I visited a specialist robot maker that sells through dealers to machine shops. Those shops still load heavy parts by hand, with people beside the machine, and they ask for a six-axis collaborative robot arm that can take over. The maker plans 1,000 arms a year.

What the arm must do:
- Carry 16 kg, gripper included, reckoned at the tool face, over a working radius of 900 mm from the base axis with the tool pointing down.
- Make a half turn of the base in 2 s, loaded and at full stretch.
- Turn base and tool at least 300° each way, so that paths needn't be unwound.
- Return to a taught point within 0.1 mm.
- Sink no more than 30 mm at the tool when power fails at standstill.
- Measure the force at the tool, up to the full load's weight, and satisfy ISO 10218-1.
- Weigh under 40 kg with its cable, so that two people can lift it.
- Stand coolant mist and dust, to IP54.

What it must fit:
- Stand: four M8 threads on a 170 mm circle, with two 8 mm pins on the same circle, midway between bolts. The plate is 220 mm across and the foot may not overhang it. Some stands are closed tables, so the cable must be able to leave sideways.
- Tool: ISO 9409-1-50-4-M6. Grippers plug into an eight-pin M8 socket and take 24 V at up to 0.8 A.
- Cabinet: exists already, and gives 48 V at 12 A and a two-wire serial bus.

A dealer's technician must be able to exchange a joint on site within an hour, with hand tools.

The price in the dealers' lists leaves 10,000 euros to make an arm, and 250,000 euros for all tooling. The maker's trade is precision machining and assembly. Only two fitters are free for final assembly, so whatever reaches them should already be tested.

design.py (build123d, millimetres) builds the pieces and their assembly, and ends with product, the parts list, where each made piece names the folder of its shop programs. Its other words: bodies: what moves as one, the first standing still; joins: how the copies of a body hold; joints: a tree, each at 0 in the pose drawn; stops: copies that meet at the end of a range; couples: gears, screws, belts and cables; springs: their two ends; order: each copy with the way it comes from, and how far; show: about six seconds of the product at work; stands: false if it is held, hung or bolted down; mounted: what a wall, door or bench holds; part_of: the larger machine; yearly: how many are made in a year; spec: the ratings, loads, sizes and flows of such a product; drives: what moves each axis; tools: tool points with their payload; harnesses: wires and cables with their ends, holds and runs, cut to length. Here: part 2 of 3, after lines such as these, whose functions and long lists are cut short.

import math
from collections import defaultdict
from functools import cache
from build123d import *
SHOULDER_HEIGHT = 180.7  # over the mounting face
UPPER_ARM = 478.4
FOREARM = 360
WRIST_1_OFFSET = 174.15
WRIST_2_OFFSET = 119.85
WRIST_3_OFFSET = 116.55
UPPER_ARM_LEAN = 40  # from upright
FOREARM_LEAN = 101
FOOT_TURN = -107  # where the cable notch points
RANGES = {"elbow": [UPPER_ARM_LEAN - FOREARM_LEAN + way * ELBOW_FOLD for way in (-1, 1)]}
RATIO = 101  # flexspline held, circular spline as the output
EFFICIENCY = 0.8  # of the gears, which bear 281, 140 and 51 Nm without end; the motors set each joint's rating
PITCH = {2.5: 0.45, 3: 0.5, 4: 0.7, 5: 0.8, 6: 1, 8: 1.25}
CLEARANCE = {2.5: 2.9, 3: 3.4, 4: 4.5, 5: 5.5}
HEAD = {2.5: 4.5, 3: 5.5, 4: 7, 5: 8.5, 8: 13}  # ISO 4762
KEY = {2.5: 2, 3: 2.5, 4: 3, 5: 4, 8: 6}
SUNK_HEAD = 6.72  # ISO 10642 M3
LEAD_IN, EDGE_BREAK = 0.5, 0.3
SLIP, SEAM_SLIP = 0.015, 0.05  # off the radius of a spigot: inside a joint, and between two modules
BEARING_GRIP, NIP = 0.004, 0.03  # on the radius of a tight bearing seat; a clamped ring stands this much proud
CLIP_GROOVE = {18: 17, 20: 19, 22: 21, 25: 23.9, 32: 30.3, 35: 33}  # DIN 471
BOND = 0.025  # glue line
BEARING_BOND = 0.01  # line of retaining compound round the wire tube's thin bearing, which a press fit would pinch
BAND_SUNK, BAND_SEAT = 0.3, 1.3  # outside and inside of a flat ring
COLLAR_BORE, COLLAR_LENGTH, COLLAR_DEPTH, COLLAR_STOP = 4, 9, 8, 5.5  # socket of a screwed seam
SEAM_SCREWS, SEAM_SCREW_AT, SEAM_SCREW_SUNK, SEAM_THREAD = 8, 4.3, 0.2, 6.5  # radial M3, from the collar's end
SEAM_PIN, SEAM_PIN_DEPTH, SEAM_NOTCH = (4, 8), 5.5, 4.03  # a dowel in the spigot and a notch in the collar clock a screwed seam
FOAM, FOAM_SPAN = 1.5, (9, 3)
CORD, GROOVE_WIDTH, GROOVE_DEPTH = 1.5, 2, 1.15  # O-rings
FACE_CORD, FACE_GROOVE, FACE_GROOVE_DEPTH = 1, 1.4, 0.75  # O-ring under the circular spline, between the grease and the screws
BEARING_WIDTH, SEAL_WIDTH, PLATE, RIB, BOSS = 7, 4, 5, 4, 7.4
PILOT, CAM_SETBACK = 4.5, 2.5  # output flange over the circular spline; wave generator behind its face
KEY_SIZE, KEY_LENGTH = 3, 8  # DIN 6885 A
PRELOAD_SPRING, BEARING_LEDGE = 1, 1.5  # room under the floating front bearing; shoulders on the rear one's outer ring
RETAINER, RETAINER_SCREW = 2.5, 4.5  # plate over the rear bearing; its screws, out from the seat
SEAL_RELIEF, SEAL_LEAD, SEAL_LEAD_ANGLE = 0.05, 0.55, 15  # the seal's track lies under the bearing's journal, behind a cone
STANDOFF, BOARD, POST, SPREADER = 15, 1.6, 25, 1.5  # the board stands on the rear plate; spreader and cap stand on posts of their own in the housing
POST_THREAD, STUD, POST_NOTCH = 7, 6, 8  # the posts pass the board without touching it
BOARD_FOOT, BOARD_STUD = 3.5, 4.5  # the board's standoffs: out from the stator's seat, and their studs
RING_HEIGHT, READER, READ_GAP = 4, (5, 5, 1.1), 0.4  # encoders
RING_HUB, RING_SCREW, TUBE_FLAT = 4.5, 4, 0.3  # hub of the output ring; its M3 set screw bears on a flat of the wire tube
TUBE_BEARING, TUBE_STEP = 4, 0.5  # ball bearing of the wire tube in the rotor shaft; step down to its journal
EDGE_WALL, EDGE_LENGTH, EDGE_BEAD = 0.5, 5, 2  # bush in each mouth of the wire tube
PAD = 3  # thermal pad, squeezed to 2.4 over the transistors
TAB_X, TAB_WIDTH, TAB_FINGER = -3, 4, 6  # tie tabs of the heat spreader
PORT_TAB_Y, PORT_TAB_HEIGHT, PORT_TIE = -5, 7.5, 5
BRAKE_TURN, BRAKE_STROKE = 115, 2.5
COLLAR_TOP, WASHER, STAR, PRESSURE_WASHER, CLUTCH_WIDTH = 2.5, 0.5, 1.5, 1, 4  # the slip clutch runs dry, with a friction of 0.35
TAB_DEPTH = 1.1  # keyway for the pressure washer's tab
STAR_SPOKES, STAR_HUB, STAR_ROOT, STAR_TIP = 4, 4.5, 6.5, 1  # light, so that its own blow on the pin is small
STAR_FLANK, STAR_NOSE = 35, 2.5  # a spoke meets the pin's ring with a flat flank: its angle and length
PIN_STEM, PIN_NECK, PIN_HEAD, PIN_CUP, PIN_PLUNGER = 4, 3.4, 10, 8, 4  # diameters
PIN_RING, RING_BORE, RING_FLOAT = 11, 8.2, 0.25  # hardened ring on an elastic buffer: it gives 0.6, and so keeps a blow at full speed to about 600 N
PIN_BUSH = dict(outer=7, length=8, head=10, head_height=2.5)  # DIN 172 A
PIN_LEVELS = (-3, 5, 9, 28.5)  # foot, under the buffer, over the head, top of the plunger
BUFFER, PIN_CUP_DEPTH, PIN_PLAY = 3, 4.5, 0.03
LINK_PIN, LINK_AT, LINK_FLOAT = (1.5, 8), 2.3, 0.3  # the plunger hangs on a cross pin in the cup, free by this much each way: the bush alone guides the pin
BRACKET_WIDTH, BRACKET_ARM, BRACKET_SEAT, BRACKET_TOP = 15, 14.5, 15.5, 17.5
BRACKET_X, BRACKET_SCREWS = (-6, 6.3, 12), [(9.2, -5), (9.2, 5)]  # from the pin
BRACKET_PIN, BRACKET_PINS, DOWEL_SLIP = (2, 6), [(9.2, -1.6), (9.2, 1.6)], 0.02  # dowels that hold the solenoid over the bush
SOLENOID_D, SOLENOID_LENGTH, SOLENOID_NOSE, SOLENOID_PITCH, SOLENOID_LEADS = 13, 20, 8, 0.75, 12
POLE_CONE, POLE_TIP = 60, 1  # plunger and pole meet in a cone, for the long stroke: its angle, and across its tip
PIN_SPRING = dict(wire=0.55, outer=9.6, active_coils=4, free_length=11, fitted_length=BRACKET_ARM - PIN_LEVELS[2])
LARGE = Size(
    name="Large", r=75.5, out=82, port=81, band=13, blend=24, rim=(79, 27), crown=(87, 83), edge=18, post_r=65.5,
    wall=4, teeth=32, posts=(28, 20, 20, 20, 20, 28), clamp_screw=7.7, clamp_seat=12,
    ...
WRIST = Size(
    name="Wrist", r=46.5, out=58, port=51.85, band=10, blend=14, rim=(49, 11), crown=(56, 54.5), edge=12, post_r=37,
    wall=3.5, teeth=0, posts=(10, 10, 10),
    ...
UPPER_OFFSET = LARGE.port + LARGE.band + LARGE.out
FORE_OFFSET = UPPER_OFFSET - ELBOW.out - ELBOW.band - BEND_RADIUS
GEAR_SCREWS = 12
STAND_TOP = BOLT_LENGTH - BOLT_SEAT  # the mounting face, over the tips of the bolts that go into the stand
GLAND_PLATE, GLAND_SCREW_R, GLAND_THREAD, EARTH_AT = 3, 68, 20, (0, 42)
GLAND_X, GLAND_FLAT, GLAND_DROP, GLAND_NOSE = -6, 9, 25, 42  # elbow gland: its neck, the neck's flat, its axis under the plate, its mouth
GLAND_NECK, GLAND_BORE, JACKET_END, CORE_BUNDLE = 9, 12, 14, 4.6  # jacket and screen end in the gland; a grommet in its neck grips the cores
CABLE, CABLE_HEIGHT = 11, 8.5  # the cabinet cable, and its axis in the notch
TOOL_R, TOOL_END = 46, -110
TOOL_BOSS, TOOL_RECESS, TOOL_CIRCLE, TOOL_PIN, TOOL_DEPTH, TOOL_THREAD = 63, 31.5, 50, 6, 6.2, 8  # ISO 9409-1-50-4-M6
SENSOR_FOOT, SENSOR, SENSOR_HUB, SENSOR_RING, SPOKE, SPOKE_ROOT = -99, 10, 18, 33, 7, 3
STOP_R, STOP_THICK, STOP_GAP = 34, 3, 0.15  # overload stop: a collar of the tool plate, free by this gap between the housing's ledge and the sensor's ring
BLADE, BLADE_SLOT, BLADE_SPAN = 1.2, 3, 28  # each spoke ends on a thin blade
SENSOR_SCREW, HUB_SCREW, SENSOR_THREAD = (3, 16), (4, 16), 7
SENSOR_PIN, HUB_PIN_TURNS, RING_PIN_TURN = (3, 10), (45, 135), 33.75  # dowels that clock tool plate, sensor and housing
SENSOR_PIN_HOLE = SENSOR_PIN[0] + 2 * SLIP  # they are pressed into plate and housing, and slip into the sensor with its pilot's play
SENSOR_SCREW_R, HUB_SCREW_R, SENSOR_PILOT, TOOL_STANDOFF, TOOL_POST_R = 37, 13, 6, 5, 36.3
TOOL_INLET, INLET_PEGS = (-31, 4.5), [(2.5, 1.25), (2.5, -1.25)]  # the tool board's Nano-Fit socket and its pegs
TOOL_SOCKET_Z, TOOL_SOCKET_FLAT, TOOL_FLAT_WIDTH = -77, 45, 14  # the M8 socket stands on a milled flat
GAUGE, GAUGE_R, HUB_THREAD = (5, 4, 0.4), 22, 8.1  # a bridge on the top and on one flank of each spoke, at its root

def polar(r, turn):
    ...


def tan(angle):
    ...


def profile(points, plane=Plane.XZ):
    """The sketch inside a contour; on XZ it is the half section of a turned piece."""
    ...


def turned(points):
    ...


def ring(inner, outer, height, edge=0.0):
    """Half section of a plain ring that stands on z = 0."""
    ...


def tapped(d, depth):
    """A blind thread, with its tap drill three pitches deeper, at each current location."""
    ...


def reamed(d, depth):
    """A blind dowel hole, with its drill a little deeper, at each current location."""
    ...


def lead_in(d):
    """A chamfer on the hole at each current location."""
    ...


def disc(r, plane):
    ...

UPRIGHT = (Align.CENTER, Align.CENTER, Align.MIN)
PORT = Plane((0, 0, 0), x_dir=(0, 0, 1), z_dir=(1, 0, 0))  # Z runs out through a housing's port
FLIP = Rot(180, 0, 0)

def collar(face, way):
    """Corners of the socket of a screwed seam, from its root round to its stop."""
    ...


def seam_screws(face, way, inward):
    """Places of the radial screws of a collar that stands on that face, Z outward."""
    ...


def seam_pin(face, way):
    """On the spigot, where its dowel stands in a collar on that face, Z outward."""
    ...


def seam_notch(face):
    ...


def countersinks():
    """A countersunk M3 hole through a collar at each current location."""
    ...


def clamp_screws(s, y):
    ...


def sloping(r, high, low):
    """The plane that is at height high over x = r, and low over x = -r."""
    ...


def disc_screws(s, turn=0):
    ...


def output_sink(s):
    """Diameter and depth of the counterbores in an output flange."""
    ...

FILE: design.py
def rotor_shaft_section(s, stock=0.0):
    """With stock, as it is turned: bearings and seals run on faces that are ground after hardening."""
    foot, cam, shoulder, top = s.gear_face - SEAL_WIDTH + 0.5, s.gear_face + CAM_SETBACK, s.gear_face + s.spline_width, s.shaft_top
    end, journal, seat = s.cam_r - 0.01 + stock, s.shaft_r + BEARING_GRIP + stock, s.shaft_r + 1.5  # journals k5
    nose, track, socket = s.shaft_r - SEAL_LEAD, journal if stock else s.shaft_r - SEAL_RELIEF, s.tube_bearing[1] + BEARING_BOND
    groove = lambda r, low, high: [(r, low), (CLIP_GROOVE[round(2 * r)] / 2, low), (CLIP_GROOVE[round(2 * r)] / 2, high), (r, high)]
    return [(s.bore_r, foot, -0.3), (end, foot, -LEAD_IN), *groove(end, cam - s.clip - 0.1, cam), (end, shoulder), (nose, shoulder),
            (track, shoulder + (track - nose) / tan(SEAL_LEAD_ANGLE)), *((r, s.spring_foot) for r in sorted({track, journal})),
            (journal, s.floor), (seat, s.floor), (seat + 1.5, s.floor + 2), (seat + 1.5, s.stack_foot), (seat, s.stack_foot, 0.5),
            (seat, s.rear_bearing, -0.3), (journal, s.rear_bearing), *groove(journal, s.clutch_top - 0.1, s.clutch_top + s.clip), (journal, s.motor_ring, -0.2),
            (s.ring_seat_r, s.motor_ring), (s.ring_seat_r, top, -0.3), (socket, top, -0.3), (socket, top - TUBE_BEARING), (socket - 0.7, top - TUBE_BEARING),
            (socket - 0.7, top - TUBE_BEARING - 0.5), (s.bore_r, top - TUBE_BEARING - 0.5)]


def key_place(s):
    """On the floor of the shaft's keyway, Z outward."""
    return Pos(s.cam_r - KEY_SIZE / 2, 0, s.gear_face + (CAM_SETBACK + s.spline_width) / 2) * PORT.location


def tab_way(s):
    """The keyway that runs in from the shaft's brake end: the place of its round end on its floor, Z outward, and its length from there."""
    start = s.plate_top + COLLAR_TOP + WASHER + STAR
    return Pos(s.shaft_r - TAB_DEPTH, 0, start) * PORT.location, s.shaft_top - start


def make_key(play=0.0):
    with BuildPart() as key:
        with BuildSketch():
            SlotOverall(KEY_LENGTH + play, KEY_SIZE)
        extrude(amount=KEY_SIZE)
    return key.part


def make_rotor_shaft(s):
    with BuildPart() as shaft:
        revolve(profile(rotor_shaft_section(s)), Axis.Z)
        add(key_place(s) * make_key(0.2), mode=Mode.SUBTRACT)
        floor, length = tab_way(s)
        with BuildSketch(Plane(floor)):
            SlotCenterPoint((length, 0), (0, 0), KEY_SIZE)
        extrude(amount=KEY_SIZE, mode=Mode.SUBTRACT)
    return shaft.part


def rear_plate_section(s):
    spigot, hub, ledge, foot, low = s.stator_r - SLIP, s.bearing_r + 2, s.bearing_r - BEARING_LEDGE, s.can_top - 3.5, s.can_top - 2
    return [(ledge, foot, -0.3), (hub, foot, -0.3), (hub, low), (spigot, low, -LEAD_IN), (spigot, s.can_top), (s.plate_r, s.can_top, -0.3),
            (s.plate_r, s.plate_top, -0.3), (s.bearing_r, s.plate_top, -0.3), (s.bearing_r, s.rear_bearing), (ledge, s.rear_bearing)]


def brake_place(s):
    """On the rear plate under the brake pin, X outward."""
    return Rot(0, 0, BRAKE_TURN) * Pos(s.pin_r, 0, s.plate_top)


def retainer_screws(s):
    return [polar(s.bearing_r + RETAINER_SCREW, BRAKE_TURN + turn) for turn in (60, 180, 300)]


def board_feet(s):
    return [polar(s.stator_r + BOARD_FOOT, turn) for turn in s.board_turns]


def make_rear_plate(s):
    with BuildPart() as plate:
        revolve(profile(rear_plate_section(s)), Axis.Z)
        with Locations((0, 0, s.plate_top)):
            with PolarLocations(s.plate_screw_r, len(s.posts), s.post_turns[0]):
                Hole(CLEARANCE[3] / 2)
            with Locations(retainer_screws(s) + board_feet(s)):
                Hole(3 / 2)
        with Locations(brake_place(s)):
            Hole(PIN_BUSH["outer"] / 2)
            with Locations(BRACKET_SCREWS):
                Hole(2.5 / 2)
            with Locations(BRACKET_PINS):
                reamed(BRACKET_PIN[0], BRACKET_PIN[1] / 2)
    return plate.part


def retainer_outline(s):
    with BuildSketch() as outline:
        Circle(s.bearing_r + 2.5)
        with Locations(retainer_screws(s)):
            Circle(5)
        with Locations(polar(s.pin_r, BRAKE_TURN)):
            Circle(PIN_BUSH["head"] / 2 + 0.3, mode=Mode.SUBTRACT)
        Circle(s.bearing_r - BEARING_LEDGE, mode=Mode.SUBTRACT)
    return outline.sketch


def make_bearing_retainer(s):
    """Clamps the rear bearing's outer ring, which so takes the wave generator's thrust both ways."""
    with BuildPart() as retainer:
        extrude(retainer_outline(s), RETAINER)
        with Locations((0, 0, RETAINER)), Locations(retainer_screws(s)):
            CounterSinkHole(CLEARANCE[3] / 2, SUNK_HEAD / 2, counter_sink_angle=90)
    return retainer.part


def brake_collar_section(s):
    bore, neck, outer = s.shaft_r + BOND, s.shaft_r + 1.6, s.shaft_r + CLUTCH_WIDTH
    return [(bore, NIP, -0.3), (neck, NIP), (neck, 0.5), (outer, 0.5), (outer, COLLAR_TOP, -0.2), (bore, COLLAR_TOP, -0.2)]


def make_brake_collar(s):
    return turned(brake_collar_section(s))


def clutch_spring_section(s):
    inner, outer, thick, free = s.shaft_r + 0.15, s.shaft_r + CLUTCH_WIDTH, s.disc["thick"], s.disc["free"]
    return [(inner, free - thick), (outer, 0), (outer, thick), (inner, free)]


def make_clutch_spring(s):
    """A disc spring at its free height; it works on the flat of its curve, so the stack's tolerances hardly change its force."""
    return turned(clutch_spring_section(s))


def make_pressure_washer(s):
    """Carries the upper lining; its tab makes it turn with the shaft, so that nothing slips on spring or circlip."""
    with BuildPart() as washer:
        with BuildSketch():
            Circle(s.shaft_r + CLUTCH_WIDTH + 0.5)
            Circle(s.shaft_r + 0.1, mode=Mode.SUBTRACT)
            with Locations((s.shaft_r - TAB_DEPTH + 0.1, 0)):
                Rectangle(2, KEY_SIZE - 0.1, align=(Align.MIN, Align.CENTER))
        extrude(amount=PRESSURE_WASHER)
    return washer.part


def make_brake_star(s):
    """Its spokes pass the pin's stem and catch on the pin's ring."""
    hub, tip = s.shaft_r + STAR_HUB, s.pin_r - PIN_STEM / 2 - 0.5
    side = [(hub - 1, STAR_ROOT / 2), (tip - STAR_NOSE, STAR_TIP / 2 + STAR_NOSE * tan(STAR_FLANK)), (tip, STAR_TIP / 2)]
    with BuildPart() as star:
        with BuildSketch() as outline:
            Circle(hub)
            with PolarLocations(0, STAR_SPOKES, 180 / STAR_SPOKES):
                Polygon(*((x, -y) for x, y in side), *side[::-1], align=None)
            fillet([v for v in outline.vertices() if abs(v.Y) > 1e-3 and Vector(v).length < hub + 0.1], 2)
            fillet([v for v in outline.vertices() if Vector(v).length > tip], 0.5)
            Circle(s.shaft_r + 0.15, mode=Mode.SUBTRACT)
        extrude(amount=STAR)
    return star.part


def brake_pin_section(stock=0.0):
    """With stock, as it is turned: the stem is ground after hardening."""
    (foot, under, over, _), stem, neck, cup = PIN_LEVELS, PIN_STEM / 2 - PIN_PLAY + stock, PIN_NECK / 2, PIN_PLUNGER / 2 + LINK_FLOAT
    head, top = under + BUFFER, over + PIN_CUP_DEPTH
    return [(0, foot), (stem, foot, -0.3 - stock), (stem, under), (neck, under + 0.3), (neck, head, -0.3), (PIN_HEAD / 2, head), (PIN_HEAD / 2, over, -0.1),
            (PIN_CUP / 2, over), (PIN_CUP / 2, top, -0.3), (cup, top, -0.3), (cup, over), (0, over)]


LINK = Pos(0, 0, PIN_LEVELS[2] + LINK_AT) * PORT.location  # the middle of the cross pin


def make_brake_pin():
    with BuildPart() as pin:
        revolve(profile(brake_pin_section()), Axis.Z)
        extrude(disc(LINK_PIN[0] / 2, Plane(LINK)), PIN_CUP, both=True, mode=Mode.SUBTRACT)
    return pin.part


def pin_ring_section(stock=0.0):
    """With stock, as it is turned: the outside is ground after hardening."""
    low, high, outer = RING_FLOAT, BUFFER - RING_FLOAT, PIN_RING / 2 + stock
    return [(RING_BORE / 2, low, -0.3), (outer, low, -0.15 - stock), (outer, high, -0.15 - stock), (RING_BORE / 2, high, -0.3)]


def make_pin_ring():
    return turned(pin_ring_section())


def pin_buffer_section():
    bore, hub, seat, low, high = PIN_NECK / 2 - 0.04, PIN_STEM / 2 + 1.2, RING_BORE / 2 + 0.04, RING_FLOAT, BUFFER - RING_FLOAT
    return [(bore, 0, -0.3), (hub, 0), (hub + low, low), (seat + 0.3, low), (seat, low + 0.3), (seat, high, -0.2), (hub + low, high), (hub, BUFFER), (bore, BUFFER, -0.3)]


def make_pin_buffer():
    """Polyurethane of 95 Shore A. It sits in the pin's neck, and its bead keeps the ring under the pin's head."""
    return turned(pin_buffer_section())


def bracket_section():
    nose, leg, back = BRACKET_X
    return [(leg, 0), (back, 0), (back, BRACKET_TOP), (nose, BRACKET_TOP), (nose, BRACKET_ARM), (leg, BRACKET_ARM)]


def bracket_seat(x, y):
    """Outline of the step in a corner of the bracket, on which the screw at that place bears."""
    r, side = HEAD[2.5] / 2 + 0.25, math.copysign(1, y)
    return [(x - r, y - side * r, r), (x + 2 * r, y - side * r), (x + 2 * r, y + side * 2 * r), (x - r, y + side * 2 * r)]


def make_brake_bracket():
    with BuildPart() as bracket:
        extrude(profile(bracket_section()), BRACKET_WIDTH / 2, both=True)
        Hole(SOLENOID_NOSE / 2)
        with Locations(BRACKET_SCREWS):
            Hole(CLEARANCE[2.5] / 2)
        for x, y in BRACKET_SCREWS:
            extrude(profile(bracket_seat(x, y), Plane.XY.offset(BRACKET_SEAT)), BRACKET_TOP, dir=(0, 0, 1), mode=Mode.SUBTRACT)
        with Locations([Pos(x, y) * FLIP for x, y in BRACKET_PINS]):
            reamed(BRACKET_PIN[0] + DOWEL_SLIP, BRACKET_PIN[1] / 2 + 0.5)
    return bracket.part


def board_outline(s):
    with BuildSketch() as outline:
        Circle(s.board_r)
        with Locations((s.post_r + 3, s.lead_y / 2)):  # way for the wires from the port and the motor
            RectangleRounded(20, s.lead_y + 12, 2, mode=Mode.SUBTRACT)
        with Locations(Rot(0, 0, BRAKE_TURN) * Pos(s.pin_r + (BRACKET_X[0] + BRACKET_X[2]) / 2, 0)):
            RectangleRounded(BRACKET_X[2] - BRACKET_X[0] + 2, BRACKET_WIDTH + 2, 1.5, mode=Mode.SUBTRACT)
        with PolarLocations(s.post_r + 5, len(s.posts), s.post_turns[0]):
            SlotCenterToCenter(10, POST_NOTCH, mode=Mode.SUBTRACT)
        Circle(s.journal_r + 1, mode=Mode.SUBTRACT)
    return outline.sketch


def make_drive_board(s):
    with BuildPart() as board:
        extrude(board_outline(s), BOARD)
        with Locations(board_feet(s)):
            Hole(1.6)
    return board.part


def spreader_outline(s):
    """A plate over the power stage, with a window for the plugs."""
    edge = TAB_X - 2 * SPREADER - 1
    with BuildSketch() as window:
        Circle(s.post_r + 0.5)
        with Locations((edge, 0)):
            Rectangle(s.r, 2 * s.r, align=(Align.MAX, Align.CENTER), mode=Mode.SUBTRACT)
        with PolarLocations(s.post_r + 5, len(s.posts), s.post_turns[0]):
            SlotCenterToCenter(10, 8, mode=Mode.SUBTRACT)
        Circle(s.ring_r + 1)
        with Locations(Rot(0, 0, BRAKE_TURN) * Pos(s.pin_r / 2, 0)):
            SlotCenterToCenter(s.pin_r, SOLENOID_D + 2)
        Rectangle(-polar(s.pin_r, BRAKE_TURN)[0], polar(s.pin_r, BRAKE_TURN)[1] + SOLENOID_D / 2, align=(Align.MAX, Align.MIN))
    with BuildSketch() as outline:
        Circle(s.board_r)
        add(window.sketch, mode=Mode.SUBTRACT)
        with PolarLocations(s.post_r, len(s.posts), s.post_turns[0]):
            Circle(CLEARANCE[3] / 2, mode=Mode.SUBTRACT)
    return outline.sketch


def tie_tabs(s):
    """The two bent-up tabs that wires are tied to: outer face, middle, the way each points when flat, and its outline (y, z) above the bend."""
    half, foot, level, y = TAB_WIDTH / 2, 2 * SPREADER + 0.5, s.tie_z - s.spreader, s.tie_y - (TAB_WIDTH + TAB_FINGER) / 2
    end = half + TAB_FINGER
    finger = [(half, foot), (half, level - 1.5), (end, level - 1.5), (end, level - 3), (end + 1.5, level - 3), (end + 1.5, level + 1.5), (-half, level + 1.5), (-half, foot)]
    post = [(half, foot), (half, PORT_TAB_HEIGHT), (-half, PORT_TAB_HEIGHT), (-half, foot)]
    return [(x, y, way, [(y + across, z) for across, z in outline]) for x, y, way, outline in ((TAB_X, y, 1, finger), (s.post_r - 4, PORT_TAB_Y, -1, post))]


def make_heat_spreader(s):
    t = SPREADER
    with BuildPart() as spreader:
        extrude(spreader_outline(s), t)
        for x, y, way, outline in tie_tabs(s):
            root, back, top = x - way * (2 * t + 2), x - way * t, outline[0][1]
            extrude(profile([(root, 0), (x, 0, 2 * t), (x, top), (back, top), (back, t, t), (root, t)], Plane.XZ.offset(-y)), TAB_WIDTH / 2, both=True)
            extrude(profile(outline, Plane.YZ.offset(x)), t, dir=(-way, 0, 0))
    return spreader.part


def make_thermal_pad(s):
    with BuildPart() as pad:
        with BuildSketch():
            RectangleRounded(*s.pad[1:], 2)
        extrude(amount=PAD)
    return pad.part


# ================================================================ tool end
TOOL_FACE = -WRIST.out - WRIST.band
TOOL_BORE = WRIST.r - COLLAR_STOP
TOOL_SOCKET = Pos(TOOL_SOCKET_FLAT, 0, TOOL_SOCKET_Z) * PORT.location
TOOL_SEAL_Z = TOOL_END + 4
HUB_PINS, RING_PINS = [polar(HUB_SCREW_R, turn) for turn in HUB_PIN_TURNS], [polar(SENSOR_SCREW_R, RING_PIN_TURN)]


def tool_housing_section():
    gap, ledge, stop = TOOL_BOSS / 2 + 0.25, STOP_R + 0.4, SENSOR_FOOT - STOP_THICK - 2 * STOP_GAP  # the tool plate floats on the sensor
    return [(gap, TOOL_END, -LEAD_IN), (TOOL_R, TOOL_END, 3), (TOOL_R, TOOL_FACE), *collar(TOOL_FACE, 1), (TOOL_BORE, SENSOR_FOOT), (ledge, SENSOR_FOOT), (ledge, stop), (gap, stop, -0.3)]


def make_tool_housing():
    with BuildPart() as housing:
        revolve(profile(tool_housing_section()), Axis.Z)
        with Locations(seam_screws(TOOL_FACE, 1, BAND_SEAT)):
            countersinks()
        add(seam_notch(TOOL_FACE), mode=Mode.SUBTRACT)
        with Locations((0, 0, SENSOR_FOOT)):
            with PolarLocations(SENSOR_SCREW_R, 8, 22.5):
                tapped(3, SENSOR_THREAD)
            with Locations(RING_PINS):
                reamed(SENSOR_PIN[0], SENSOR_PIN[1] / 2)
        with Locations(TOOL_SOCKET):
            Box(TOOL_FLAT_WIDTH, TOOL_R, 3, align=UPRIGHT, mode=Mode.SUBTRACT)
            Hole(4, 6)
    return housing.part


def sensor_section():
    return ring(SENSOR_PILOT, TOOL_BORE - 0.05, SENSOR, LEAD_IN)


def sensor_windows():
    with BuildSketch() as windows:
        Circle(SENSOR_RING)
        Circle(SENSOR_HUB, mode=Mode.SUBTRACT)
        for turn in (0, 90):
            Rectangle(2 * TOOL_R, SPOKE, rotation=turn, mode=Mode.SUBTRACT)
        fillet(windows.vertices(), SPOKE_ROOT)
    return windows.sketch


def blade_slot():
    """The slot behind the spoke on +X."""
    with BuildSketch() as slot:
        with BuildLine(mode=Mode.PRIVATE):
            middle = CenterArc((0, 0), SENSOR_RING + BLADE + BLADE_SLOT / 2, -BLADE_SPAN / 2, BLADE_SPAN)
        SlotArc(middle, BLADE_SLOT)
    return slot.sketch


def make_sensor_body():
    """Force-torque flexure: a hub on four gauged spokes."""
    with BuildPart() as sensor:
        revolve(profile(sensor_section()), Axis.Z)
        with BuildSketch():
            add(sensor_windows())
            with PolarLocations(0, 4):
                add(blade_slot())
        extrude(amount=SENSOR, mode=Mode.SUBTRACT)
        with Locations(HUB_PINS + RING_PINS):
            Hole(SENSOR_PIN_HOLE / 2)
        with PolarLocations(SENSOR_SCREW_R, 8, 22.5):
            Hole(CLEARANCE[3] / 2)
        with PolarLocations(HUB_SCREW_R, 8, 22.5):
            Hole(CLEARANCE[4] / 2)
        with PolarLocations(TOOL_POST_R, 4, 45):
            Hole(1.5)
    return sensor.part


def tool_plate_section():
    face, r, back, pilot = -WRIST_3_OFFSET, TOOL_BOSS / 2, SENSOR_FOOT - STOP_GAP, SENSOR_PILOT - SLIP
    low, high, root = TOOL_SEAL_Z - GROOVE_WIDTH / 2, TOOL_SEAL_Z + GROOVE_WIDTH / 2, r - 1
    return [(0, face + TOOL_DEPTH), (TOOL_RECESS / 2, face + TOOL_DEPTH), (TOOL_RECESS / 2, face, -LEAD_IN), (r, face, -LEAD_IN), (r, low), (root, low), (root, high), (r, high),
            (r, back - STOP_THICK), (STOP_R, back - STOP_THICK, -0.1), (STOP_R, back, -0.1),
            (SENSOR_HUB, back), (SENSOR_HUB - 1, SENSOR_FOOT), (pilot, SENSOR_FOOT), (pilot, SENSOR_FOOT + 3, -LEAD_IN), (0, SENSOR_FOOT + 3)]


def make_tool_plate():
    with BuildPart() as plate:
        revolve(profile(tool_plate_section()), Axis.Z)
        with Locations(Pos(0, 0, -WRIST_3_OFFSET) * FLIP):
            with PolarLocations(TOOL_CIRCLE / 2, 4, 45):
                tapped(6, TOOL_THREAD)
                lead_in(6)
            with Locations((TOOL_CIRCLE / 2, 0)):
                reamed(TOOL_PIN, TOOL_DEPTH)
                lead_in(TOOL_PIN)
        with Locations((0, 0, SENSOR_FOOT)):
            with PolarLocations(HUB_SCREW_R, 8, 22.5):
                tapped(4, HUB_THREAD)
            with Locations(HUB_PINS):
                reamed(SENSOR_PIN[0], SENSOR_PIN[1] / 2)
    return plate.part


def make_tool_board():
    with BuildPart() as board:
        Cylinder(TOOL_POST_R + 4, BOARD, align=UPRIGHT)
        with PolarLocations(TOOL_POST_R, 4, 45):
            Hole(1.6)
        with Locations(TOOL_INLET), Locations(INLET_PEGS):
            Hole(1.7 / 2)
    return board.part


# ================================================================ bought parts
def raceway(s, play):
    """The V of the crossed rollers, upward; heights are counted from the gear's output face."""
    middle = (s.spline_width + s.gear_length - s.brim) / 2
    return [(s.race_r + play, middle - 3.5), (s.race_r + play + 3.5, middle), (s.race_r + play, middle + 3.5)]


def gear_part(s, section):
    """A ring of the gear that the housing's screws pass through."""
    with BuildPart() as part:
        revolve(profile(section), Axis.Z)
        with PolarLocations(s.gear_screw_r, GEAR_SCREWS, s.gear_screw_turn):
            Hole(CLEARANCE[s.gear_screw[0]] / 2)
    return part.part


def make_flexspline(s):
    r, top, outer, brim = s.pitch_r, s.gear_length, s.gear_r - SLIP, s.race_r + 0.5
    near, far, floor = s.brim_ring_r - CORD / 2, s.brim_ring_r - CORD / 2 + GROOVE_WIDTH, top - GROOVE_DEPTH
    return gear_part(s, [(r - 0.7, CAM_SETBACK), (r, CAM_SETBACK), (r, top - 1.7, 1), (brim, top - 1.7), (brim, top - s.brim), (outer, top - s.brim),
                         (outer, top, -LEAD_IN), (far, top), (far, floor), (near, floor), (near, top), (brim, top), (brim, top - 1), (r - 0.7, top - 1, 1.7)])


def make_output_bearing_outer(s):
    low, high, inner, outer = s.spline_width, s.gear_length - s.brim, s.race_r + 0.04, s.gear_r - SLIP
    return gear_part(s, [(inner, low), (outer, low, -0.3), (outer, high), (inner, high), *raceway(s, 0.04)[::-1]])


def make_output_bearing_inner(s):
    low, high = s.spline_width, s.gear_length - s.brim - 0.5
    return turned([(s.pitch_r + 1.5, low), (s.race_r, low), *raceway(s, 0), (s.race_r, high), (s.pitch_r + 1.5, high)])


def make_circular_spline(s):
    with BuildPart() as spline:
        revolve(profile(ring(s.pitch_r + 0.05, s.spline_r - SLIP, s.spline_width, LEAD_IN)), Axis.Z)
        with PolarLocations(s.output_screw_r, s.output_screws):
            Hole(s.output_screw[0] / 2)
    return spline.part


def make_wave_generator(s):
    """Cam and thin ball bearing, drawn round."""
    r, low, high = s.pitch_r - 0.75, CAM_SETBACK, s.spline_width
    with BuildPart() as cam:
        revolve(profile([(s.cam_r, low, -0.3), (r - 5, low), (r - 5, low + 1.5), (r - 1.5, low + 1.5), (r - 1.5, low), (r, low, -0.3), (r, high, -0.3), (r - 1.5, high),
                         (r - 1.5, high - 1.5), (r - 5, high - 1.5), (r - 5, high), (s.cam_r, high, -0.2)]), Axis.Z)
        with Locations((s.cam_r, 0)):
            Box(KEY_SIZE + 0.3, KEY_SIZE + 0.02, 2 * high, align=UPRIGHT, mode=Mode.SUBTRACT)
    return cam.part


def make_stator(s):
    """Lamination stack with a coil on each tooth."""
    inner, outer = max(s.rotor_r + 2.5, s.bearing_r + 2.7), s.stator_r - 1.8
    with BuildPart() as stator:
        revolve(profile(ring(s.rotor_r + 0.5, s.stator_r - BOND, s.stack, 0.2)), Axis.Z)
        with BuildSketch(Plane.XY.offset(-s.winding)):
            with PolarLocations((inner + outer) / 2, s.coils, math.degrees(math.asin(s.lead_y / outer))):
                RectangleRounded(outer - inner, 6 * inner / s.coils, 2)
        extrude(amount=s.stack + 2 * s.winding)
    return stator.part


def make_rotor(s):
    """Steel sleeve with two magnets fewer than the stator has coils."""
    with BuildPart() as rotor:
        revolve(profile(ring(s.shaft_r + 1.5 + BOND, s.rotor_r, s.stack, LEAD_IN)), Axis.Z)
        with PolarLocations(s.rotor_r, s.coils - 2):
            Box(3, 1.5, s.stack, align=UPRIGHT, mode=Mode.SUBTRACT)
    return rotor.part


def ball_track(r, width):
    """The row of balls as a ridge between the rings."""
    return [(r, 0.3 * width), (r + 0.2 * width, width / 2), (r, 0.7 * width)]


def make_bearing_inner(bore, outside, width):
    land, edge = bore + 0.32 * (outside - bore), 0.04 * width
    return turned([(bore, 0, -edge), (land, 0), *ball_track(land, width), (land, width), (bore, width, -edge)])

def make_bearing_outer(bore, outside, width):
    land, edge = bore + 0.32 * (outside - bore) + 0.04, 0.04 * width
    return turned([(land, 0, -edge), (outside, 0, -edge), (outside, width, -edge), (land, width, -edge), *ball_track(land, width)[::-1]])


def make_lip_seal(inner, outer):
    return turned([(inner + 1, 0), (outer, 0, -0.4), (outer, SEAL_WIDTH), (outer - 0.8, SEAL_WIDTH), (outer - 0.8, 1), (inner + 1.6, 1), (inner + 0.9, 3.2), (inner, 3.2), (inner, 2.2)])


def make_o_ring(r, cord=CORD):
    with BuildPart() as o_ring:
        Torus(r, cord / 2)
    return o_ring.part


def make_retaining_ring(shaft_r, thick):
    with BuildPart() as clip:
        with BuildSketch():
            with Locations((-0.5, 0)):
                Circle(1.15 * shaft_r)
            Circle(CLIP_GROOVE[2 * shaft_r] / 2, mode=Mode.SUBTRACT)
            with Locations((shaft_r, 0)):
                Rectangle(8, 2, mode=Mode.SUBTRACT)
        extrude(amount=thick)
    return clip.part


def make_wave_spring(inner, outer, gap):
    """Three waves, drawn 0.1 into the faces that they press apart; free, the washer stands higher."""
    strip = 0.3
    height = lambda turn: (gap - strip) / 2 + ((gap - strip) / 2 + 0.1) * math.cos(math.radians(3 * turn))
    edges = [Edge.make_spline([(*polar(r, turn), height(turn)) for turn in range(0, 360, 15)], periodic=True) for r in (inner, outer)]
    with BuildPart() as spring:
        add(Solid.extrude(Face.make_surface_from_curves(*edges), (0, 0, strip)))
    return spring.part


def make_friction_washer(s):
    return turned(ring(s.shaft_r + 0.1, s.shaft_r + CLUTCH_WIDTH, WASHER))


def make_encoder_ring(bore, s):
    return turned(ring(bore + BOND, s.ring_r, RING_HEIGHT, 0.4))


def ring_screw_place(s):
    return Pos(s.journal_r + RING_SCREW, 0, RING_HEIGHT + 1.8) * PORT.location


def make_output_encoder_ring(s):
    """Set on a feeler over the read heads. After a change of board, its set screw finds the tube's flat, and so the joint's zero."""
    with BuildPart() as coded:
        add(make_encoder_ring(s.journal_r, s))
        revolve(profile(ring(s.journal_r + BOND, s.journal_r + RING_SCREW, RING_HEIGHT + RING_HUB, 0.4)), Axis.Z)
        with Locations(ring_screw_place(s)):
            Hole(1.5, RING_SCREW + 1)
    return coded.part


def make_edge_bush(s):
    """The wires leave the turning tube over its round lip."""
    seat, bore, rim = s.tube[1] + 0.02, s.tube[1] - EDGE_WALL, s.journal_r + EDGE_BEAD
    return turned([(bore, -EDGE_LENGTH), (seat, -EDGE_LENGTH, -0.2), (seat, 0), (rim, 0), (rim, EDGE_BEAD, 0.8), (bore, EDGE_BEAD, 2.5)])


def make_pin_bush():
    """Guides the brake pin, and stops its drop."""
    seat, head, top = PIN_BUSH["outer"] / 2 + 0.008, PIN_BUSH["head"] / 2, PIN_BUSH["head_height"]  # n6
    foot = top - PIN_BUSH["length"]
    return turned([(PIN_STEM / 2, foot), (seat, foot, -0.4), (seat, 0), (head, 0), (head, top, -0.3), (PIN_STEM / 2, top, 0.6)])


def make_dowel(d, length):
    return turned([(0, 0), (d / 2, 0, -0.1 * d), (d / 2, length, -0.1 * d), (0, length)])


def make_block(length, width, height):
    with BuildPart() as block:
        Box(length, width, height, align=UPRIGHT)
    return block.part


def pole_face(r):
    """Half section of the cone between plunger and pole, from its axis out to a radius."""
    tip = PIN_LEVELS[3]
    return [(0, tip), (POLE_TIP / 2, tip), (r, tip - (r - POLE_TIP / 2) / tan(POLE_CONE / 2))]


def make_solenoid():
    top, bore = BRACKET_TOP + SOLENOID_LENGTH, PIN_PLUNGER / 2
    return turned([(bore, BRACKET_ARM), (SOLENOID_NOSE / 2, BRACKET_ARM, -0.3), (SOLENOID_NOSE / 2, BRACKET_TOP), (SOLENOID_D / 2, BRACKET_TOP),
                   (SOLENOID_D / 2, top, -0.5), (0, top), *pole_face(bore)])


def make_solenoid_plunger():
    """It pulls on the cross pin with the lower side of its eye."""
    floor, r = PIN_LEVELS[2], PIN_PLUNGER / 2 - PIN_PLAY
    with BuildPart() as plunger:
        revolve(profile([(0, floor + LINK_FLOAT), (r, floor + LINK_FLOAT, -0.3), *pole_face(r)[::-1]]), Axis.Z)
        extrude(disc(LINK_PIN[0] / 2 + LINK_FLOAT, Plane(Pos(0, 0, LINK_FLOAT) * LINK)), PIN_PLUNGER, both=True, mode=Mode.SUBTRACT)
    return plunger.part


def make_pin_spring():
    r = PIN_SPRING["outer"] / 2
    return turned(ring(r - PIN_SPRING["wire"], r, PIN_SPRING["fitted_length"]))


def hexagon(flats, z):
    with BuildSketch(Plane.XY.offset(z)) as sketch:
        RegularPolygon(flats / 2, 6, major_radius=False, rotation=30)
    return sketch.sketch


def standoff_threads(length, below, above):
    """Its M3 threads as (male, from, to): a stud at each end that has one, else a hole."""
    studs = [(True, start, start + stud) for start, stud in ((0, -below), (length, above)) if stud]
    return studs if above else [*studs, (False, length, 1 if below else 0)]


def make_standoff(length, below=0, above=0):
    with BuildPart() as standoff:
        extrude(hexagon(5, 0), length)
        for male, start, end in standoff_threads(length, below, above):
            extrude(disc(1.5, Plane.XY.offset(start)), end - start, mode=Mode.ADD if male else Mode.SUBTRACT)
    return standoff.part


def make_screw(d, length):
    with BuildPart() as screw:
        revolve(profile([(0, -length), (d / 2, -length, -0.12 * d), (d / 2, 0), (HEAD[d] / 2, 0), (HEAD[d] / 2, d, -0.1 * d), (0, d)]), Axis.Z)
        extrude(hexagon(KEY[d], d), -0.55 * d, mode=Mode.SUBTRACT)
    return screw.part


def make_button_screw(length):
    with BuildPart() as screw:
        revolve(profile([(0, -length), (1.5, -length, -0.36), (1.5, 0), (2.85, 0), (2.85, 0.3), (1.9, 1.65, 1.2), (0, 1.65)]), Axis.Z)
        extrude(hexagon(2, 1.65), -1.1, mode=Mode.SUBTRACT)
    return screw.part


def make_sunk_screw():
    with BuildPart() as screw:
        revolve(profile([(0, -8), (1.5, -8, -0.3), (1.5, 1.5 - SUNK_HEAD / 2), (SUNK_HEAD / 2, 0), (0, 0)]), Axis.Z)
        extrude(hexagon(2, 0), -1.3, mode=Mode.SUBTRACT)
    return screw.part


def make_set_screw():
    with BuildPart() as screw:
        revolve(profile([(0, -RING_SCREW), (1.5, -RING_SCREW, -0.36), (1.5, 0), (0, 0)]), Axis.Z)
        extrude(hexagon(1.5, 0), -1.56, mode=Mode.SUBTRACT)
    return screw.part


def make_earth_nut():
    with BuildPart() as nut:
        extrude(hexagon(7, 0), 3.2)
        revolve(profile([(0, 3.2), (3.3, 3.2), (3.3, 5, -0.5), (0, 5)]), Axis.Z)
        Hole(2)
    return nut.part


def make_cable_gland():
    """Seals the cabinet cable, takes its pull and earths its screen."""
    bore, mouth = GLAND_BORE / 2, Pos(GLAND_NOSE, 0, -GLAND_DROP) * PORT.location
    with BuildPart() as gland:
        revolve(profile([(0, -GLAND_DROP - 11.5), (11.5, -GLAND_DROP - 11.5, 0.5), (11.5, -4), (13.5, -4), (13.5, 0), (GLAND_THREAD / 2, 0), (GLAND_THREAD / 2, GLAND_NECK, -0.5), (0, GLAND_NECK)]), Axis.Z)
        with Locations((-GLAND_FLAT, 0)):
            Box(2, GLAND_THREAD, GLAND_NECK, align=(Align.MAX, Align.CENTER, Align.MIN), mode=Mode.SUBTRACT)
        add(mouth * turned([(0, -GLAND_NOSE), (10, -GLAND_NOSE), (10, 0, 3), (0, 0)]))
        extrude(mouth * hexagon(22, -14), 10)
        extrude(disc(bore, Plane.XY.offset(GLAND_NECK)), -GLAND_NECK - GLAND_DROP - bore, mode=Mode.SUBTRACT)
        extrude(disc(CABLE / 2, Plane(mouth)), -GLAND_NOSE, mode=Mode.SUBTRACT)
    return gland.part


def make_gland_nut():
    with BuildPart() as nut:
        extrude(hexagon(24, 0), 4)
        Hole(GLAND_THREAD / 2)
    return nut.part


def make_tool_socket():
    with BuildPart() as socket:
        revolve(profile([(0, -6), (4, -6, -0.4), (4, 0), (5.5, 0), (5.5, 2, -0.3), (4, 2), (4, 8, -0.4), (3, 8), (3, 3), (0, 3)]), Axis.Z)
        with Locations((0, 0, 3)), Locations((0, 0), *[polar(2, k * 360 / 7) for k in range(7)]):
            Cylinder(0.3, 4, align=UPRIGHT)
    return socket.part


def make_grommet(r, grip):
    """Grips a bundle of wires in the mouth of a bore."""
    return turned([(grip, -1), (r + 2, -1), (r + 2, 0), (r + 0.1, 0), (r + 0.1, 3, -0.5), (grip, 3)])


# ================================================================ where everything sits, what holds it, and in which order it goes together
def leaning(angle):
    return Vector(0, *polar(1, angle)[::-1])


def frame(origin, x, z):
    return Plane(origin, x_dir=x, z_dir=z).location


X, Y, Z = Vector(1, 0, 0), Vector(0, 1, 0), Vector(0, 0, 1)
UP_ARM, ALONG_FOREARM, NOTCH = leaning(UPPER_ARM_LEAN), leaning(FOREARM_LEAN), Vector(*polar(1, FOOT_TURN))
FOOT_AT = Pos(0, 0, STAND_TOP) * Rot(0, 0, FOOT_TURN)
BASE_AT = Z * (STAND_TOP + SHOULDER_HEIGHT)
SHOULDER_AT = BASE_AT - X * UPPER_OFFSET
ELBOW_AT = SHOULDER_AT + UP_ARM * UPPER_ARM
BEND_AT = ELBOW_AT + X * (UPPER_OFFSET - FORE_OFFSET)
WRIST_1_AT = BEND_AT + ALONG_FOREARM * FOREARM
WRIST_2_AT = WRIST_1_AT - X * (WRIST_1_OFFSET - FORE_OFFSET)
WRIST_3_AT = WRIST_2_AT + Y * WRIST_2_OFFSET

GREY, BLUE, BRIGHT, STEEL, RUBBER = "#747470 paint", "#9dbcdc plastic", "aluminium", "steel", "black rubber"
PIECES, PLACES, BODIES, JOINS = {}, defaultdict(list), defaultdict(list, foot=[]), []
JOINTS, DRIVES, COUPLES, STOPS, SPRINGS, ORDER, HARNESSES = [], [], [], [], [], [], []


def spot(place, x=0, y=0, z=0):
    return [round(v, 4) for v in (place * Pos(x, y, z)).position]


def heading(place, x=0, y=0, z=0):
    return [round(v, 6) for v in (place * Pos(x, y, z)).position - place.position]


def made(material, finish, **more):
    return dict(material=material, finish=finish, **more)


def bought(name, finish=STEEL, **more):
    return dict(bought=name, finish=finish, **more)


def thread(male, d, start, end, pitch=None):
    return {"male": male, "d": d, "pitch": pitch or PITCH[d], "from": start, "to": end}


def screw(d, length):
    return bought(f"ISO4762 M{d}x{length}", "blackened steel")


def standoff(length, below=0, above=0):
    """Brass, to take the heat of boards and spreaders to the housing."""
    ends = " and ".join(f"stud {stud}" if stud else "tapped" for stud in (below, above))
    return bought(f"hexagon standoff M3 x {length}, {ends}", "brass", material="brass",
                  threads=[thread(male, 3, [0, 0, start], [0, 0, end]) for male, start, end in standoff_threads(length, below, above)])


def dowel(d, length):
    return bought(f"ISO2338 {d}x{length}")


def o_ring(r, cord=CORD):
    return bought(f"ORING {2 * r - cord:g}x{cord}", RUBBER, material="rubber NBR")


def place(name, kind, body, *places):
    """Notes copies of a piece on a body, and gives their names."""
    PIECES[name] = kind if "bought" in kind else {"folder": name.lower().replace(" ", "_"), **kind}
    names = [f"{name}-{len(PLACES[name]) + k + 1}" for k in range(len(places))]
    PLACES[name] += places
    BODIES[body] += names
    return names


def join(first, second, how):
    JOINS.append([first[0], second[0], how])


def step(names, way=None, travel=0):
    return {"put": names, "from": way, "travel": travel} if way else {"put": names}


def group(name, *steps):
    ORDER.append({"group": name, "steps": list(steps)})
    return ["@" + name]


def circle_of(base, r, turns, z):
    return [base * Rot(0, 0, turn) * Pos(r, 0, z) for turn in turns]


def evenly(count, first=0):
    return [first + k * 360 / count for k in range(count)]


def clocking_pin(body, spigot, at):
    pin = place("Seam pin", dowel(*SEAM_PIN), body, at * Pos(0, 0, -SEAM_PIN_DEPTH))
    join(pin, spigot, "press")
    return step(pin, heading(at, z=1), 12)


class Joint:
    """One joint module: its housing rides on one link, its output flange on the other."""

    def __init__(j, name, s, at, axis, port, clock, link, output, carried, turns_about, housing=None, port_face=None, grommet=False):
        j.name, j.s, j.link, j.output, j.rotor, j.pin = name, s, link, output, f"{name} rotor", f"{name} brake pin"
        j.at, j.out = frame(at, port, axis), frame(at, clock, axis)
        j.port = j.at * PORT.offset(port_face or s.port).location
        j.up, j.down, j.clear = heading(j.at, z=1), heading(j.at, z=-1), round(2.6 * s.r + 20)
        j.housing = place(housing or f"{s.name} housing", made("aluminium A356", GREY), link, j.at)  # in temper T6
        j.steps = [step(j.housing)]
        j.add_motor()
        j.add_gear()
        j.add_wire_tube(grommet)
        j.add_brake()
        j.add_electronics()
        j.module = group(f"{name} joint", *j.steps)
        on, moves = (output, link) if carried else (link, output)
        JOINTS.append({"name": name, "type": "hinge", "on": on, "moves": moves, "at": spot(j.at, z=s.gear_face + raceway(s, 0)[1][1]), "axis": turns_about,
                       "range": RANGES.get(name, [-360, 360])})
        JOINTS.append({"name": j.rotor, "type": "hinge", "on": link, "moves": j.rotor, "at": spot(j.at, z=s.floor - BEARING_WIDTH / 2), "axis": -turns_about if carried else turns_about})
        COUPLES.append({"follows": j.rotor, "drive": name, "ratio": RATIO, "between": j.cam + (j.flexspline if carried else j.circular_spline), "unit": True})
        DRIVES.append({"joint": name, "by": j.stator + j.magnets, "rated": s.rated, "peak": s.peak, "speed": s.speed, "brake": True})

    def fit(j, piece, kind, body, z=0, turn=0):
        """A piece of this joint's size on its axis."""
        return place(f"{j.s.name} {piece}", kind, body, (j.out if body == j.output else j.at) * Rot(0, 0, turn) * Pos(0, 0, z))

    def from_cap(j, *lots):
        j.steps += [step(names, j.up, j.clear) for names in lots]

    def from_output(j, *lots):
        j.steps += [step(names, j.down, j.clear) for names in lots]

    def bearing(j, piece, kind, inner_body, outer_body, z):
        return j.fit(f"{piece} inner", bought(kind), inner_body, z), j.fit(f"{piece} outer", bought(kind), outer_body, z)

    def add_motor(j):
        """The rear bearing is clamped in the plate and locates the rotor; the front one slides into its seat, onto the preload spring."""
        s = j.s
        motor = f"frameless servo motor {2 * s.stator_r} x {s.stack}, 48 V, {s.rated / RATIO / EFFICIENCY:.2f} Nm at {s.phase_wire[1]} A, {s.peak / RATIO / EFFICIENCY:.2f} Nm peak"
        bearing = f"BEARING {s.bearing}" if s is not LARGE else f"ball bearing {s.bearing}-2RS, 35 x 47 x 7"
        lip_seal = bought(f"shaft seal {2 * s.shaft_r:g} x {2 * s.seal_r[1]} x {SEAL_WIDTH}", RUBBER, material="rubber NBR")
        seal = place(f"{s.name} motor seal", lip_seal, j.link, j.at * Pos(0, 0, s.spring_foot) * FLIP)  # its lip faces the gear's grease
        j.stator = j.fit("stator", bought(motor, "copper", grams=s.grams["stator"]), j.link, s.stack_foot)
        j.magnets = j.fit("rotor", bought(motor, grams=s.grams["rotor"]), j.rotor, s.stack_foot)
        j.shaft = j.fit("rotor shaft", made("alloy steel 42CrMo4", STEEL), j.rotor)
        front, rear = (j.bearing("motor bearing", bearing, j.rotor, j.link, z) for z in (s.floor - BEARING_WIDTH, s.rear_bearing))
        thin = f"ball bearing {s.tube_bearing[0]}-ZZ, {2 * s.journal_r:g} x {2 * s.tube_bearing[1]:g} x {TUBE_BEARING}"
        steady = j.bearing("tube bearing", thin, j.output, j.rotor, s.shaft_top - TUBE_BEARING)
        spring = j.fit("preload spring", bought(f"bearing preload wave spring washer for a {2 * s.bearing_r:g} bore", material="spring steel", flexible=True), j.link, s.spring_foot)
        plate = j.plate = j.fit("rear plate", made("aluminium 6061-T6", BRIGHT), j.link)
        j.pin_bush = place("Brake pin bush", bought(f"hardened headed bush DIN 172 A {PIN_STEM} x {PIN_BUSH['length']}", material="steel"), j.link, j.at * brake_place(s))
        retainer = j.fit("bearing retainer", made("stainless steel 304", STEEL), j.link, s.plate_top)
        sunk = place("Retainer screw", bought("ISO10642 M3x8"), j.link, *[j.at * Pos(x, y, s.plate_top + RETAINER) for x, y in retainer_screws(s)])
        screws = place("Rear plate screw", screw(3, 10), j.link, *circle_of(j.at, s.plate_screw_r, s.post_turns, s.plate_top))
        for pressed in (front[0], rear[0]):  # each on the bench, with a sleeve on that ring
            join(pressed, j.shaft, "press")
        join(steady[1], j.shaft, "glue")
        join(j.pin_bush, plate, "press")
        join(seal, j.housing, "press")
        join(j.stator, j.housing, "glue")
        join(j.magnets, j.shaft, "glue")
        plate_set = group(f"{j.name} plate set", step(plate), *(step(names, j.up, 20) for names in (j.pin_bush, rear[0] + rear[1], retainer, sunk)))
        rotor_set = group(f"{j.name} rotor set", step(j.shaft), step(front[0] + front[1], j.down, j.clear),
                          *(step(names, j.up, j.clear) for names in (steady[0] + steady[1], j.magnets, plate_set)))
        j.from_cap(seal, spring, j.stator, rotor_set, screws)

    def retaining_ring(j, piece, r, z):
        clip = j.fit(piece, bought(f"retaining clip DIN 471 {2 * r:g} x {j.s.clip}", "blackened steel", material="spring steel", flexible=True), j.rotor, z, 180)
        join(clip, j.shaft, "snap")
        return clip

    def add_gear(j):
        s, d = j.s, j.s.output_screw[0]
        part = lambda key, **more: bought(f"strain wave reducer, high-torque hollow hat type {s.frame}-100 with crossed rollers", grams=s.grams[key], **more)
        turns = evenly(s.output_screws)
        threads = [thread(False, d, [*polar(s.output_screw_r, turn), 0], [*polar(s.output_screw_r, turn), s.spline_width]) for turn in turns]
        key = place("Shaft key", bought(f"parallel key DIN 6885 A {KEY_SIZE} x {KEY_SIZE} x {KEY_LENGTH}", material="steel"), j.rotor, j.at * key_place(s))
        brim_ring = j.fit("brim O-ring", o_ring(s.brim_ring_r), j.link, s.gear_top - GROOVE_DEPTH / 2)  # greased, it clings to the groove's inner wall
        j.flexspline = j.fit("flexspline", part("flexspline"), j.link, s.gear_face)
        j.cam = j.fit("wave generator", part("cam"), j.rotor, s.gear_face)
        j.circular_spline = j.fit("circular spline", part("circular", threads=threads), j.output, s.gear_face)
        gear = j.flexspline + j.cam + j.circular_spline
        gear += j.fit("output bearing outer", part("outer"), j.link, s.gear_face) + j.fit("output bearing inner", part("inner"), j.output, s.gear_face)
        clip = j.retaining_ring("cam circlip", s.cam_r, s.gear_face + CAM_SETBACK - s.clip)
        seats = circle_of(j.at, s.gear_screw_r, evenly(GEAR_SCREWS, s.gear_screw_turn), s.gear_face + s.spline_width)
        gear_screws = place(f"{s.name} gear screw", screw(*s.gear_screw), j.link, *[seat * FLIP for seat in seats])
        wear_ring = j.fit("wear ring", made("PTFE", "white plastic"), j.link, -s.out)
        j.flange = j.fit("output flange", made("aluminium 7075-T6", BRIGHT), j.output)
        seal = j.fit("output seal", bought(f"shaft seal {2 * s.cam_r} x {2 * s.seal_r[0]} x {SEAL_WIDTH}", RUBBER, material="rubber NBR"), j.output, s.gear_face - SEAL_WIDTH)
        flange_ring = j.fit("flange O-ring", o_ring((s.face_ring + FACE_CORD) / 2, FACE_CORD), j.output, s.gear_face - FACE_GROOVE_DEPTH / 2)
        seats = circle_of(j.out, s.output_screw_r, turns, s.flange_face + output_sink(s)[1])
        output_screws = place(f"{s.name} output screw", screw(*s.output_screw), j.output, *[seat * FLIP for seat in seats])
        join(wear_ring, j.housing, "press")
        join(seal, j.flange, "press")
        pin = [] if s.teeth else [clocking_pin(j.output, j.flange, j.out * seam_pin(-s.out - s.band, 1))]
        output = group(f"{j.name} output set", step(j.flange), *pin, step(seal, j.up, 30), step(flange_ring, j.up, 30))
        j.steps.append({"put": key, "path": [heading(j.at, x=5), heading(j.at, z=-40)]})
        j.from_output(group(f"{j.name} gear set", step(gear), step(brim_ring, j.up, 10)), clip, gear_screws, wear_ring, output, output_screws)

    def edge_bush(j, at):
        bush = place(f"{j.s.name} edge bush", bought(f"tube-end wire bush for a {2 * j.s.tube[1]:g} bore", "white plastic", material="PA6"), j.output, at)
        join(bush, j.tube, "press")
        return bush

    def add_wire_tube(j, grommet):
        """The tube goes through flange and rotor shaft into its bearing, and only then is its diaphragm screwed down."""
        s = j.s
        j.tube, diaphragm = (j.fit(piece, made("stainless steel 304", STEEL), j.output, s.tube_foot, s.zero_turn) for piece in ("wire tube", "tube diaphragm"))
        screws = place("Diaphragm screw", bought("ISO7380 M3x6"), j.output, *[j.out * Pos(x, y, s.tube_foot) * FLIP for x, y in disc_screws(s, s.zero_turn)])
        join(diaphragm, j.tube, "weld")  # by laser, flush, round the tube's end
        j.from_output(group(f"{j.name} tube weldment", step(j.tube), step(diaphragm, j.down, 10)), screws)
        if not grommet:
            j.from_output(j.edge_bush(j.out * Pos(0, 0, s.tube_foot) * FLIP))

    def add_brake(j):
        s, at, z = j.s, j.at * brake_place(j.s), j.s.plate_top + COLLAR_TOP
        washer = bought(f"dry friction lining washer {2 * s.shaft_r:g} x {2 * (s.shaft_r + CLUTCH_WIDTH):g} x {WASHER}", "brown plastic", material="phenolic laminate")
        hub = j.fit("brake collar", made("steel C45", STEEL), j.rotor, s.plate_top)
        lower = j.fit("friction washer", washer, j.rotor, z)
        star = j.fit("brake star", made("spring steel", "blackened steel"), f"{j.name} brake star", z + WASHER, BRAKE_TURN)
        upper = j.fit("friction washer", washer, j.rotor, z + WASHER + STAR)
        tabbed = j.fit("pressure washer", made("spring steel", "blackened steel"), j.rotor, z + 2 * WASHER + STAR)
        cone = j.fit("clutch spring", made("spring steel", "blackened steel", flexible=True), j.rotor, s.clutch_top - (s.disc["free"] + s.disc["fitted"]) / 2)
        clip = j.retaining_ring("clutch circlip", s.shaft_r, s.clutch_top)
        pin = place("Brake pin", made("alloy steel 42CrMo4", STEEL), j.pin, at)
        striker = place("Brake pin ring", made("bearing steel 100Cr6", STEEL), j.pin, at * Pos(0, 0, PIN_LEVELS[1]))
        buffer = place("Brake pin buffer", made("TPU", "#c8742a plastic"), j.pin, at * Pos(0, 0, PIN_LEVELS[1]))
        link = place("Plunger cross pin", bought(f"spring pin ISO 8752, {LINK_PIN[0]} x {LINK_PIN[1]}", material="spring steel"), j.pin, at * LINK * Pos(0, 0, -LINK_PIN[1] / 2))
        dowels = place("Bracket pin", dowel(*BRACKET_PIN), j.link, *[at * Pos(x, y, -BRACKET_PIN[1] / 2) for x, y in BRACKET_PINS])
        spring = place("Brake pin spring", made("spring steel", STEEL), j.link, at * Pos(0, 0, PIN_LEVELS[2]))
        bracket = place("Brake bracket", made("aluminium 6061-T6", BRIGHT), j.link, at)
        screws = place("Bracket screw", screw(2.5, 20), j.link, *[at * Pos(x, y, BRACKET_SEAT) for x, y in BRACKET_SCREWS])
        nose = thread(True, SOLENOID_NOSE, [0, 0, BRACKET_TOP], [0, 0, BRACKET_ARM], SOLENOID_PITCH)
        solenoid = f"linear actuator: tubular pull solenoid {SOLENOID_D} x {SOLENOID_LENGTH}, {POLE_CONE} degree pole, 12 V, 9 W to pull and 1 W to hold"
        j.solenoid = place("Brake solenoid", bought(solenoid, "zinc steel", grams=16, threads=[nose]), j.link, at)
        plunger = place("Solenoid plunger", bought(solenoid, grams=1.4), j.pin, at)
        for pressed, seat in ((buffer, pin), (striker, buffer), (link, pin), (dowels[:1], j.plate), (dowels[1:], j.plate)):
            join(pressed, seat, "press")
        join(hub, j.shaft, "glue")  # retaining compound, as on every round seat
        join(lower, hub, "glue")
        join(upper, tabbed, "glue")
        pin_set = group(f"{j.name} pin set", step(pin), step(striker, j.down, 15), step(buffer, j.down, 15), step(plunger, j.up, 10), step(link, heading(at, x=1), 12))
        j.from_cap(hub, lower, star, group(f"{j.name} washer set", step(tabbed), step(upper, j.down, 10)), cone, clip, dowels, pin_set, spring, bracket, screws, j.solenoid)
        JOINTS.append({"name": f"{j.name} slip clutch", "type": "hinge", "on": j.rotor, "moves": f"{j.name} brake star", "at": spot(j.at, z=z + WASHER + STAR / 2), "axis": j.down,
                       "holds_by": upper + star})
        brake = f"{j.name} brake"  # drawn released; without power the spring drops the pin's ring between the star's teeth
        JOINTS.append({"name": brake, "type": "slide", "on": j.link, "moves": j.pin, "at": spot(at, z=BRACKET_TOP), "axis": j.down, "range": [0, BRAKE_STROKE]})
        STOPS.extend([{"joint": brake, "at": 0, "between": plunger + j.solenoid}, {"joint": brake, "at": BRAKE_STROKE, "between": buffer + j.pin_bush}])
        SPRINGS.append({"copy": spring[0], "from": [j.link, spot(at, z=BRACKET_ARM)], "to": [j.pin, spot(at, z=PIN_LEVELS[2])]})
        DRIVES.append({"joint": brake, "by": j.solenoid + plunger, "rated": 2, "peak": 4, "speed": 100})

    def add_electronics(j):
        s = j.s
        posts = lambda z: circle_of(j.at, s.post_r, s.post_turns, z)
        feet = lambda z: [j.at * Pos(x, y, z) for x, y in board_feet(s)]
        coded = lambda bore, **more: bought(f"magnetic encoder ring {2 * bore:g} x {2 * s.ring_r} x {RING_HEIGHT}", "dark grey plastic", material="steel", **more)
        head = bought("magnetic encoder read head 3.3 V", "black plastic", grams=0.2)
        motor_ring = j.fit("motor encoder ring", coded(s.ring_seat_r), j.rotor, s.motor_ring)
        ring_at, seat = j.out * Rot(0, 0, s.zero_turn) * Pos(0, 0, s.output_ring), ring_screw_place(s)
        output_ring = place(f"{s.name} output encoder ring", coded(s.journal_r, threads=[thread(False, 3, spot(seat), spot(seat, z=-RING_SCREW))]), j.output, ring_at)
        set_screw = place("Encoder set screw", bought(f"ISO4026 M3x{RING_SCREW}", "blackened steel"), j.output, ring_at * seat * Pos(0, 0, -TUBE_FLAT))
        edge = j.edge_bush(j.out * Pos(0, 0, s.tube_top))
        j.board = j.fit("drive board", made("FR4", "green"), j.link, s.board)
        under = place("Motor encoder head", head, j.link, j.at * Pos(0, -s.reader_r, s.board) * FLIP)
        over = place("Output encoder head", head, j.link, *circle_of(j.at, s.reader_r, evenly(2), s.board + BOARD))  # the mean of two cancels the ring's run-out
        j.spreader = j.fit("heat spreader", made("aluminium 5052-H32", BRIGHT), j.link, s.spreader)
        pad = place(f"{s.name} thermal pad", made("silicone", "grey rubber"), j.link, j.at * Pos(s.pad[0], 0, s.spreader - PAD))
        tall = [place(f"Cap standoff {length}", standoff(length), j.link, at)[0] for length, at in zip(s.posts, posts(s.spreader + SPREADER))]
        join(motor_ring, j.shaft, "glue")
        for reader in under + over:
            join([reader], j.board, "solder")
        join(pad, j.spreader, "glue")
        j.from_cap(motor_ring, place("Board standoff", standoff(STANDOFF, BOARD_STUD), j.link, *feet(s.plate_top)),
                   place("Spreader standoff", standoff(POST, STUD, STUD), j.link, *posts(s.can_top)),
                   group(f"{j.name} board set", step(j.board), step(under, j.down, 10), step(over, j.up, 10)),
                   place("Board screw", bought("ISO7380 M3x6"), j.link, *feet(s.board + BOARD)),
                   group(f"{j.name} spreader set", step(j.spreader), step(pad, j.down, 10)), tall, output_ring)
        j.steps.append(step(set_screw, heading(ring_at, x=1), 12))
        j.from_cap(edge)
        j.last = edge[0]

    def close(j):
        s = j.s
        gasket = place(f"{s.name} cap gasket", made("foam", "black foam"), j.link, j.at * sloping(s.r, *s.rim).location)
        join(gasket, j.housing, "glue")  # self-adhesive
        seats = [j.at * Pos(*polar(s.post_r, turn), seat) for turn, seat in zip(s.post_turns, s.seats)]
        ORDER.extend(step(names, j.up, 70) for names in (gasket, j.fit("cap", made("PC-ABS", BLUE), j.link), place("Cap screw", bought("ISO7380 M3x6"), j.link, *seats)))


def flat_ring(s, body, middle):
    ORDER.append({"put": place(f"{s.name} flat ring", made("rubber EPDM", RUBBER), body, middle), "in_place": "opened"})  # a closed band, parked on the limb and pulled over the seam


def clamped_seam(s, body, face, newcomer, foam_beyond=False):
    """Sets the newcomer on the lip that stands on face, and closes the clamp. The foam lies on the side that doesn't turn."""
    middle, way = face * Pos(0, 0, s.band / 2), heading(face, z=1)
    foam = place(f"{s.name} foam seal", made("foam", "black foam"), body, face * Pos(0, 0, s.band - FOAM if foam_beyond else 0))
    if foam_beyond:
        newcomer = group("counterpart set", step(newcomer), step(foam, heading(face, z=-1), 20))
    else:
        ORDER.append(step(foam, way, 20))
    halves = [place(f"{s.name} {half} clamp", made("aluminium 7075-T6", BRIGHT), body, middle) for half in ("threaded", "plain")]
    screws = place("Clamp screw", screw(5, 20), body, *[middle * at for at in clamp_screws(s, s.clamp_seat)])
    ORDER.extend([step(newcomer, way, 40), step(halves[0], heading(middle, y=-1), 100), step(halves[1], heading(middle, y=1), 100), step(screws, heading(middle, y=1), 100)])
    flat_ring(s, body, middle)
    return halves, foam


def grip(seam, *lips):
    halves, foam = seam
    join(foam, lips[0], "glue")
    for half in halves:
        for piece in lips:
            join(half, piece, "clamp")


def screwed_seam(body, face, newcomer):
    """Slides the newcomer's collar, which stands on face, over the spigot and screws it."""
    ORDER.append(step(newcomer, heading(face, z=-1), 30))
    for at in seam_screws(0, 1, BAND_SEAT + SEAM_SCREW_SUNK):
        ORDER.append(step(place("Seam screw", bought("ISO10642 M3x8"), body, face * at), heading(face * at, z=1), 12))
    flat_ring(WRIST, body, face * Pos(0, 0, WRIST.band / 2))
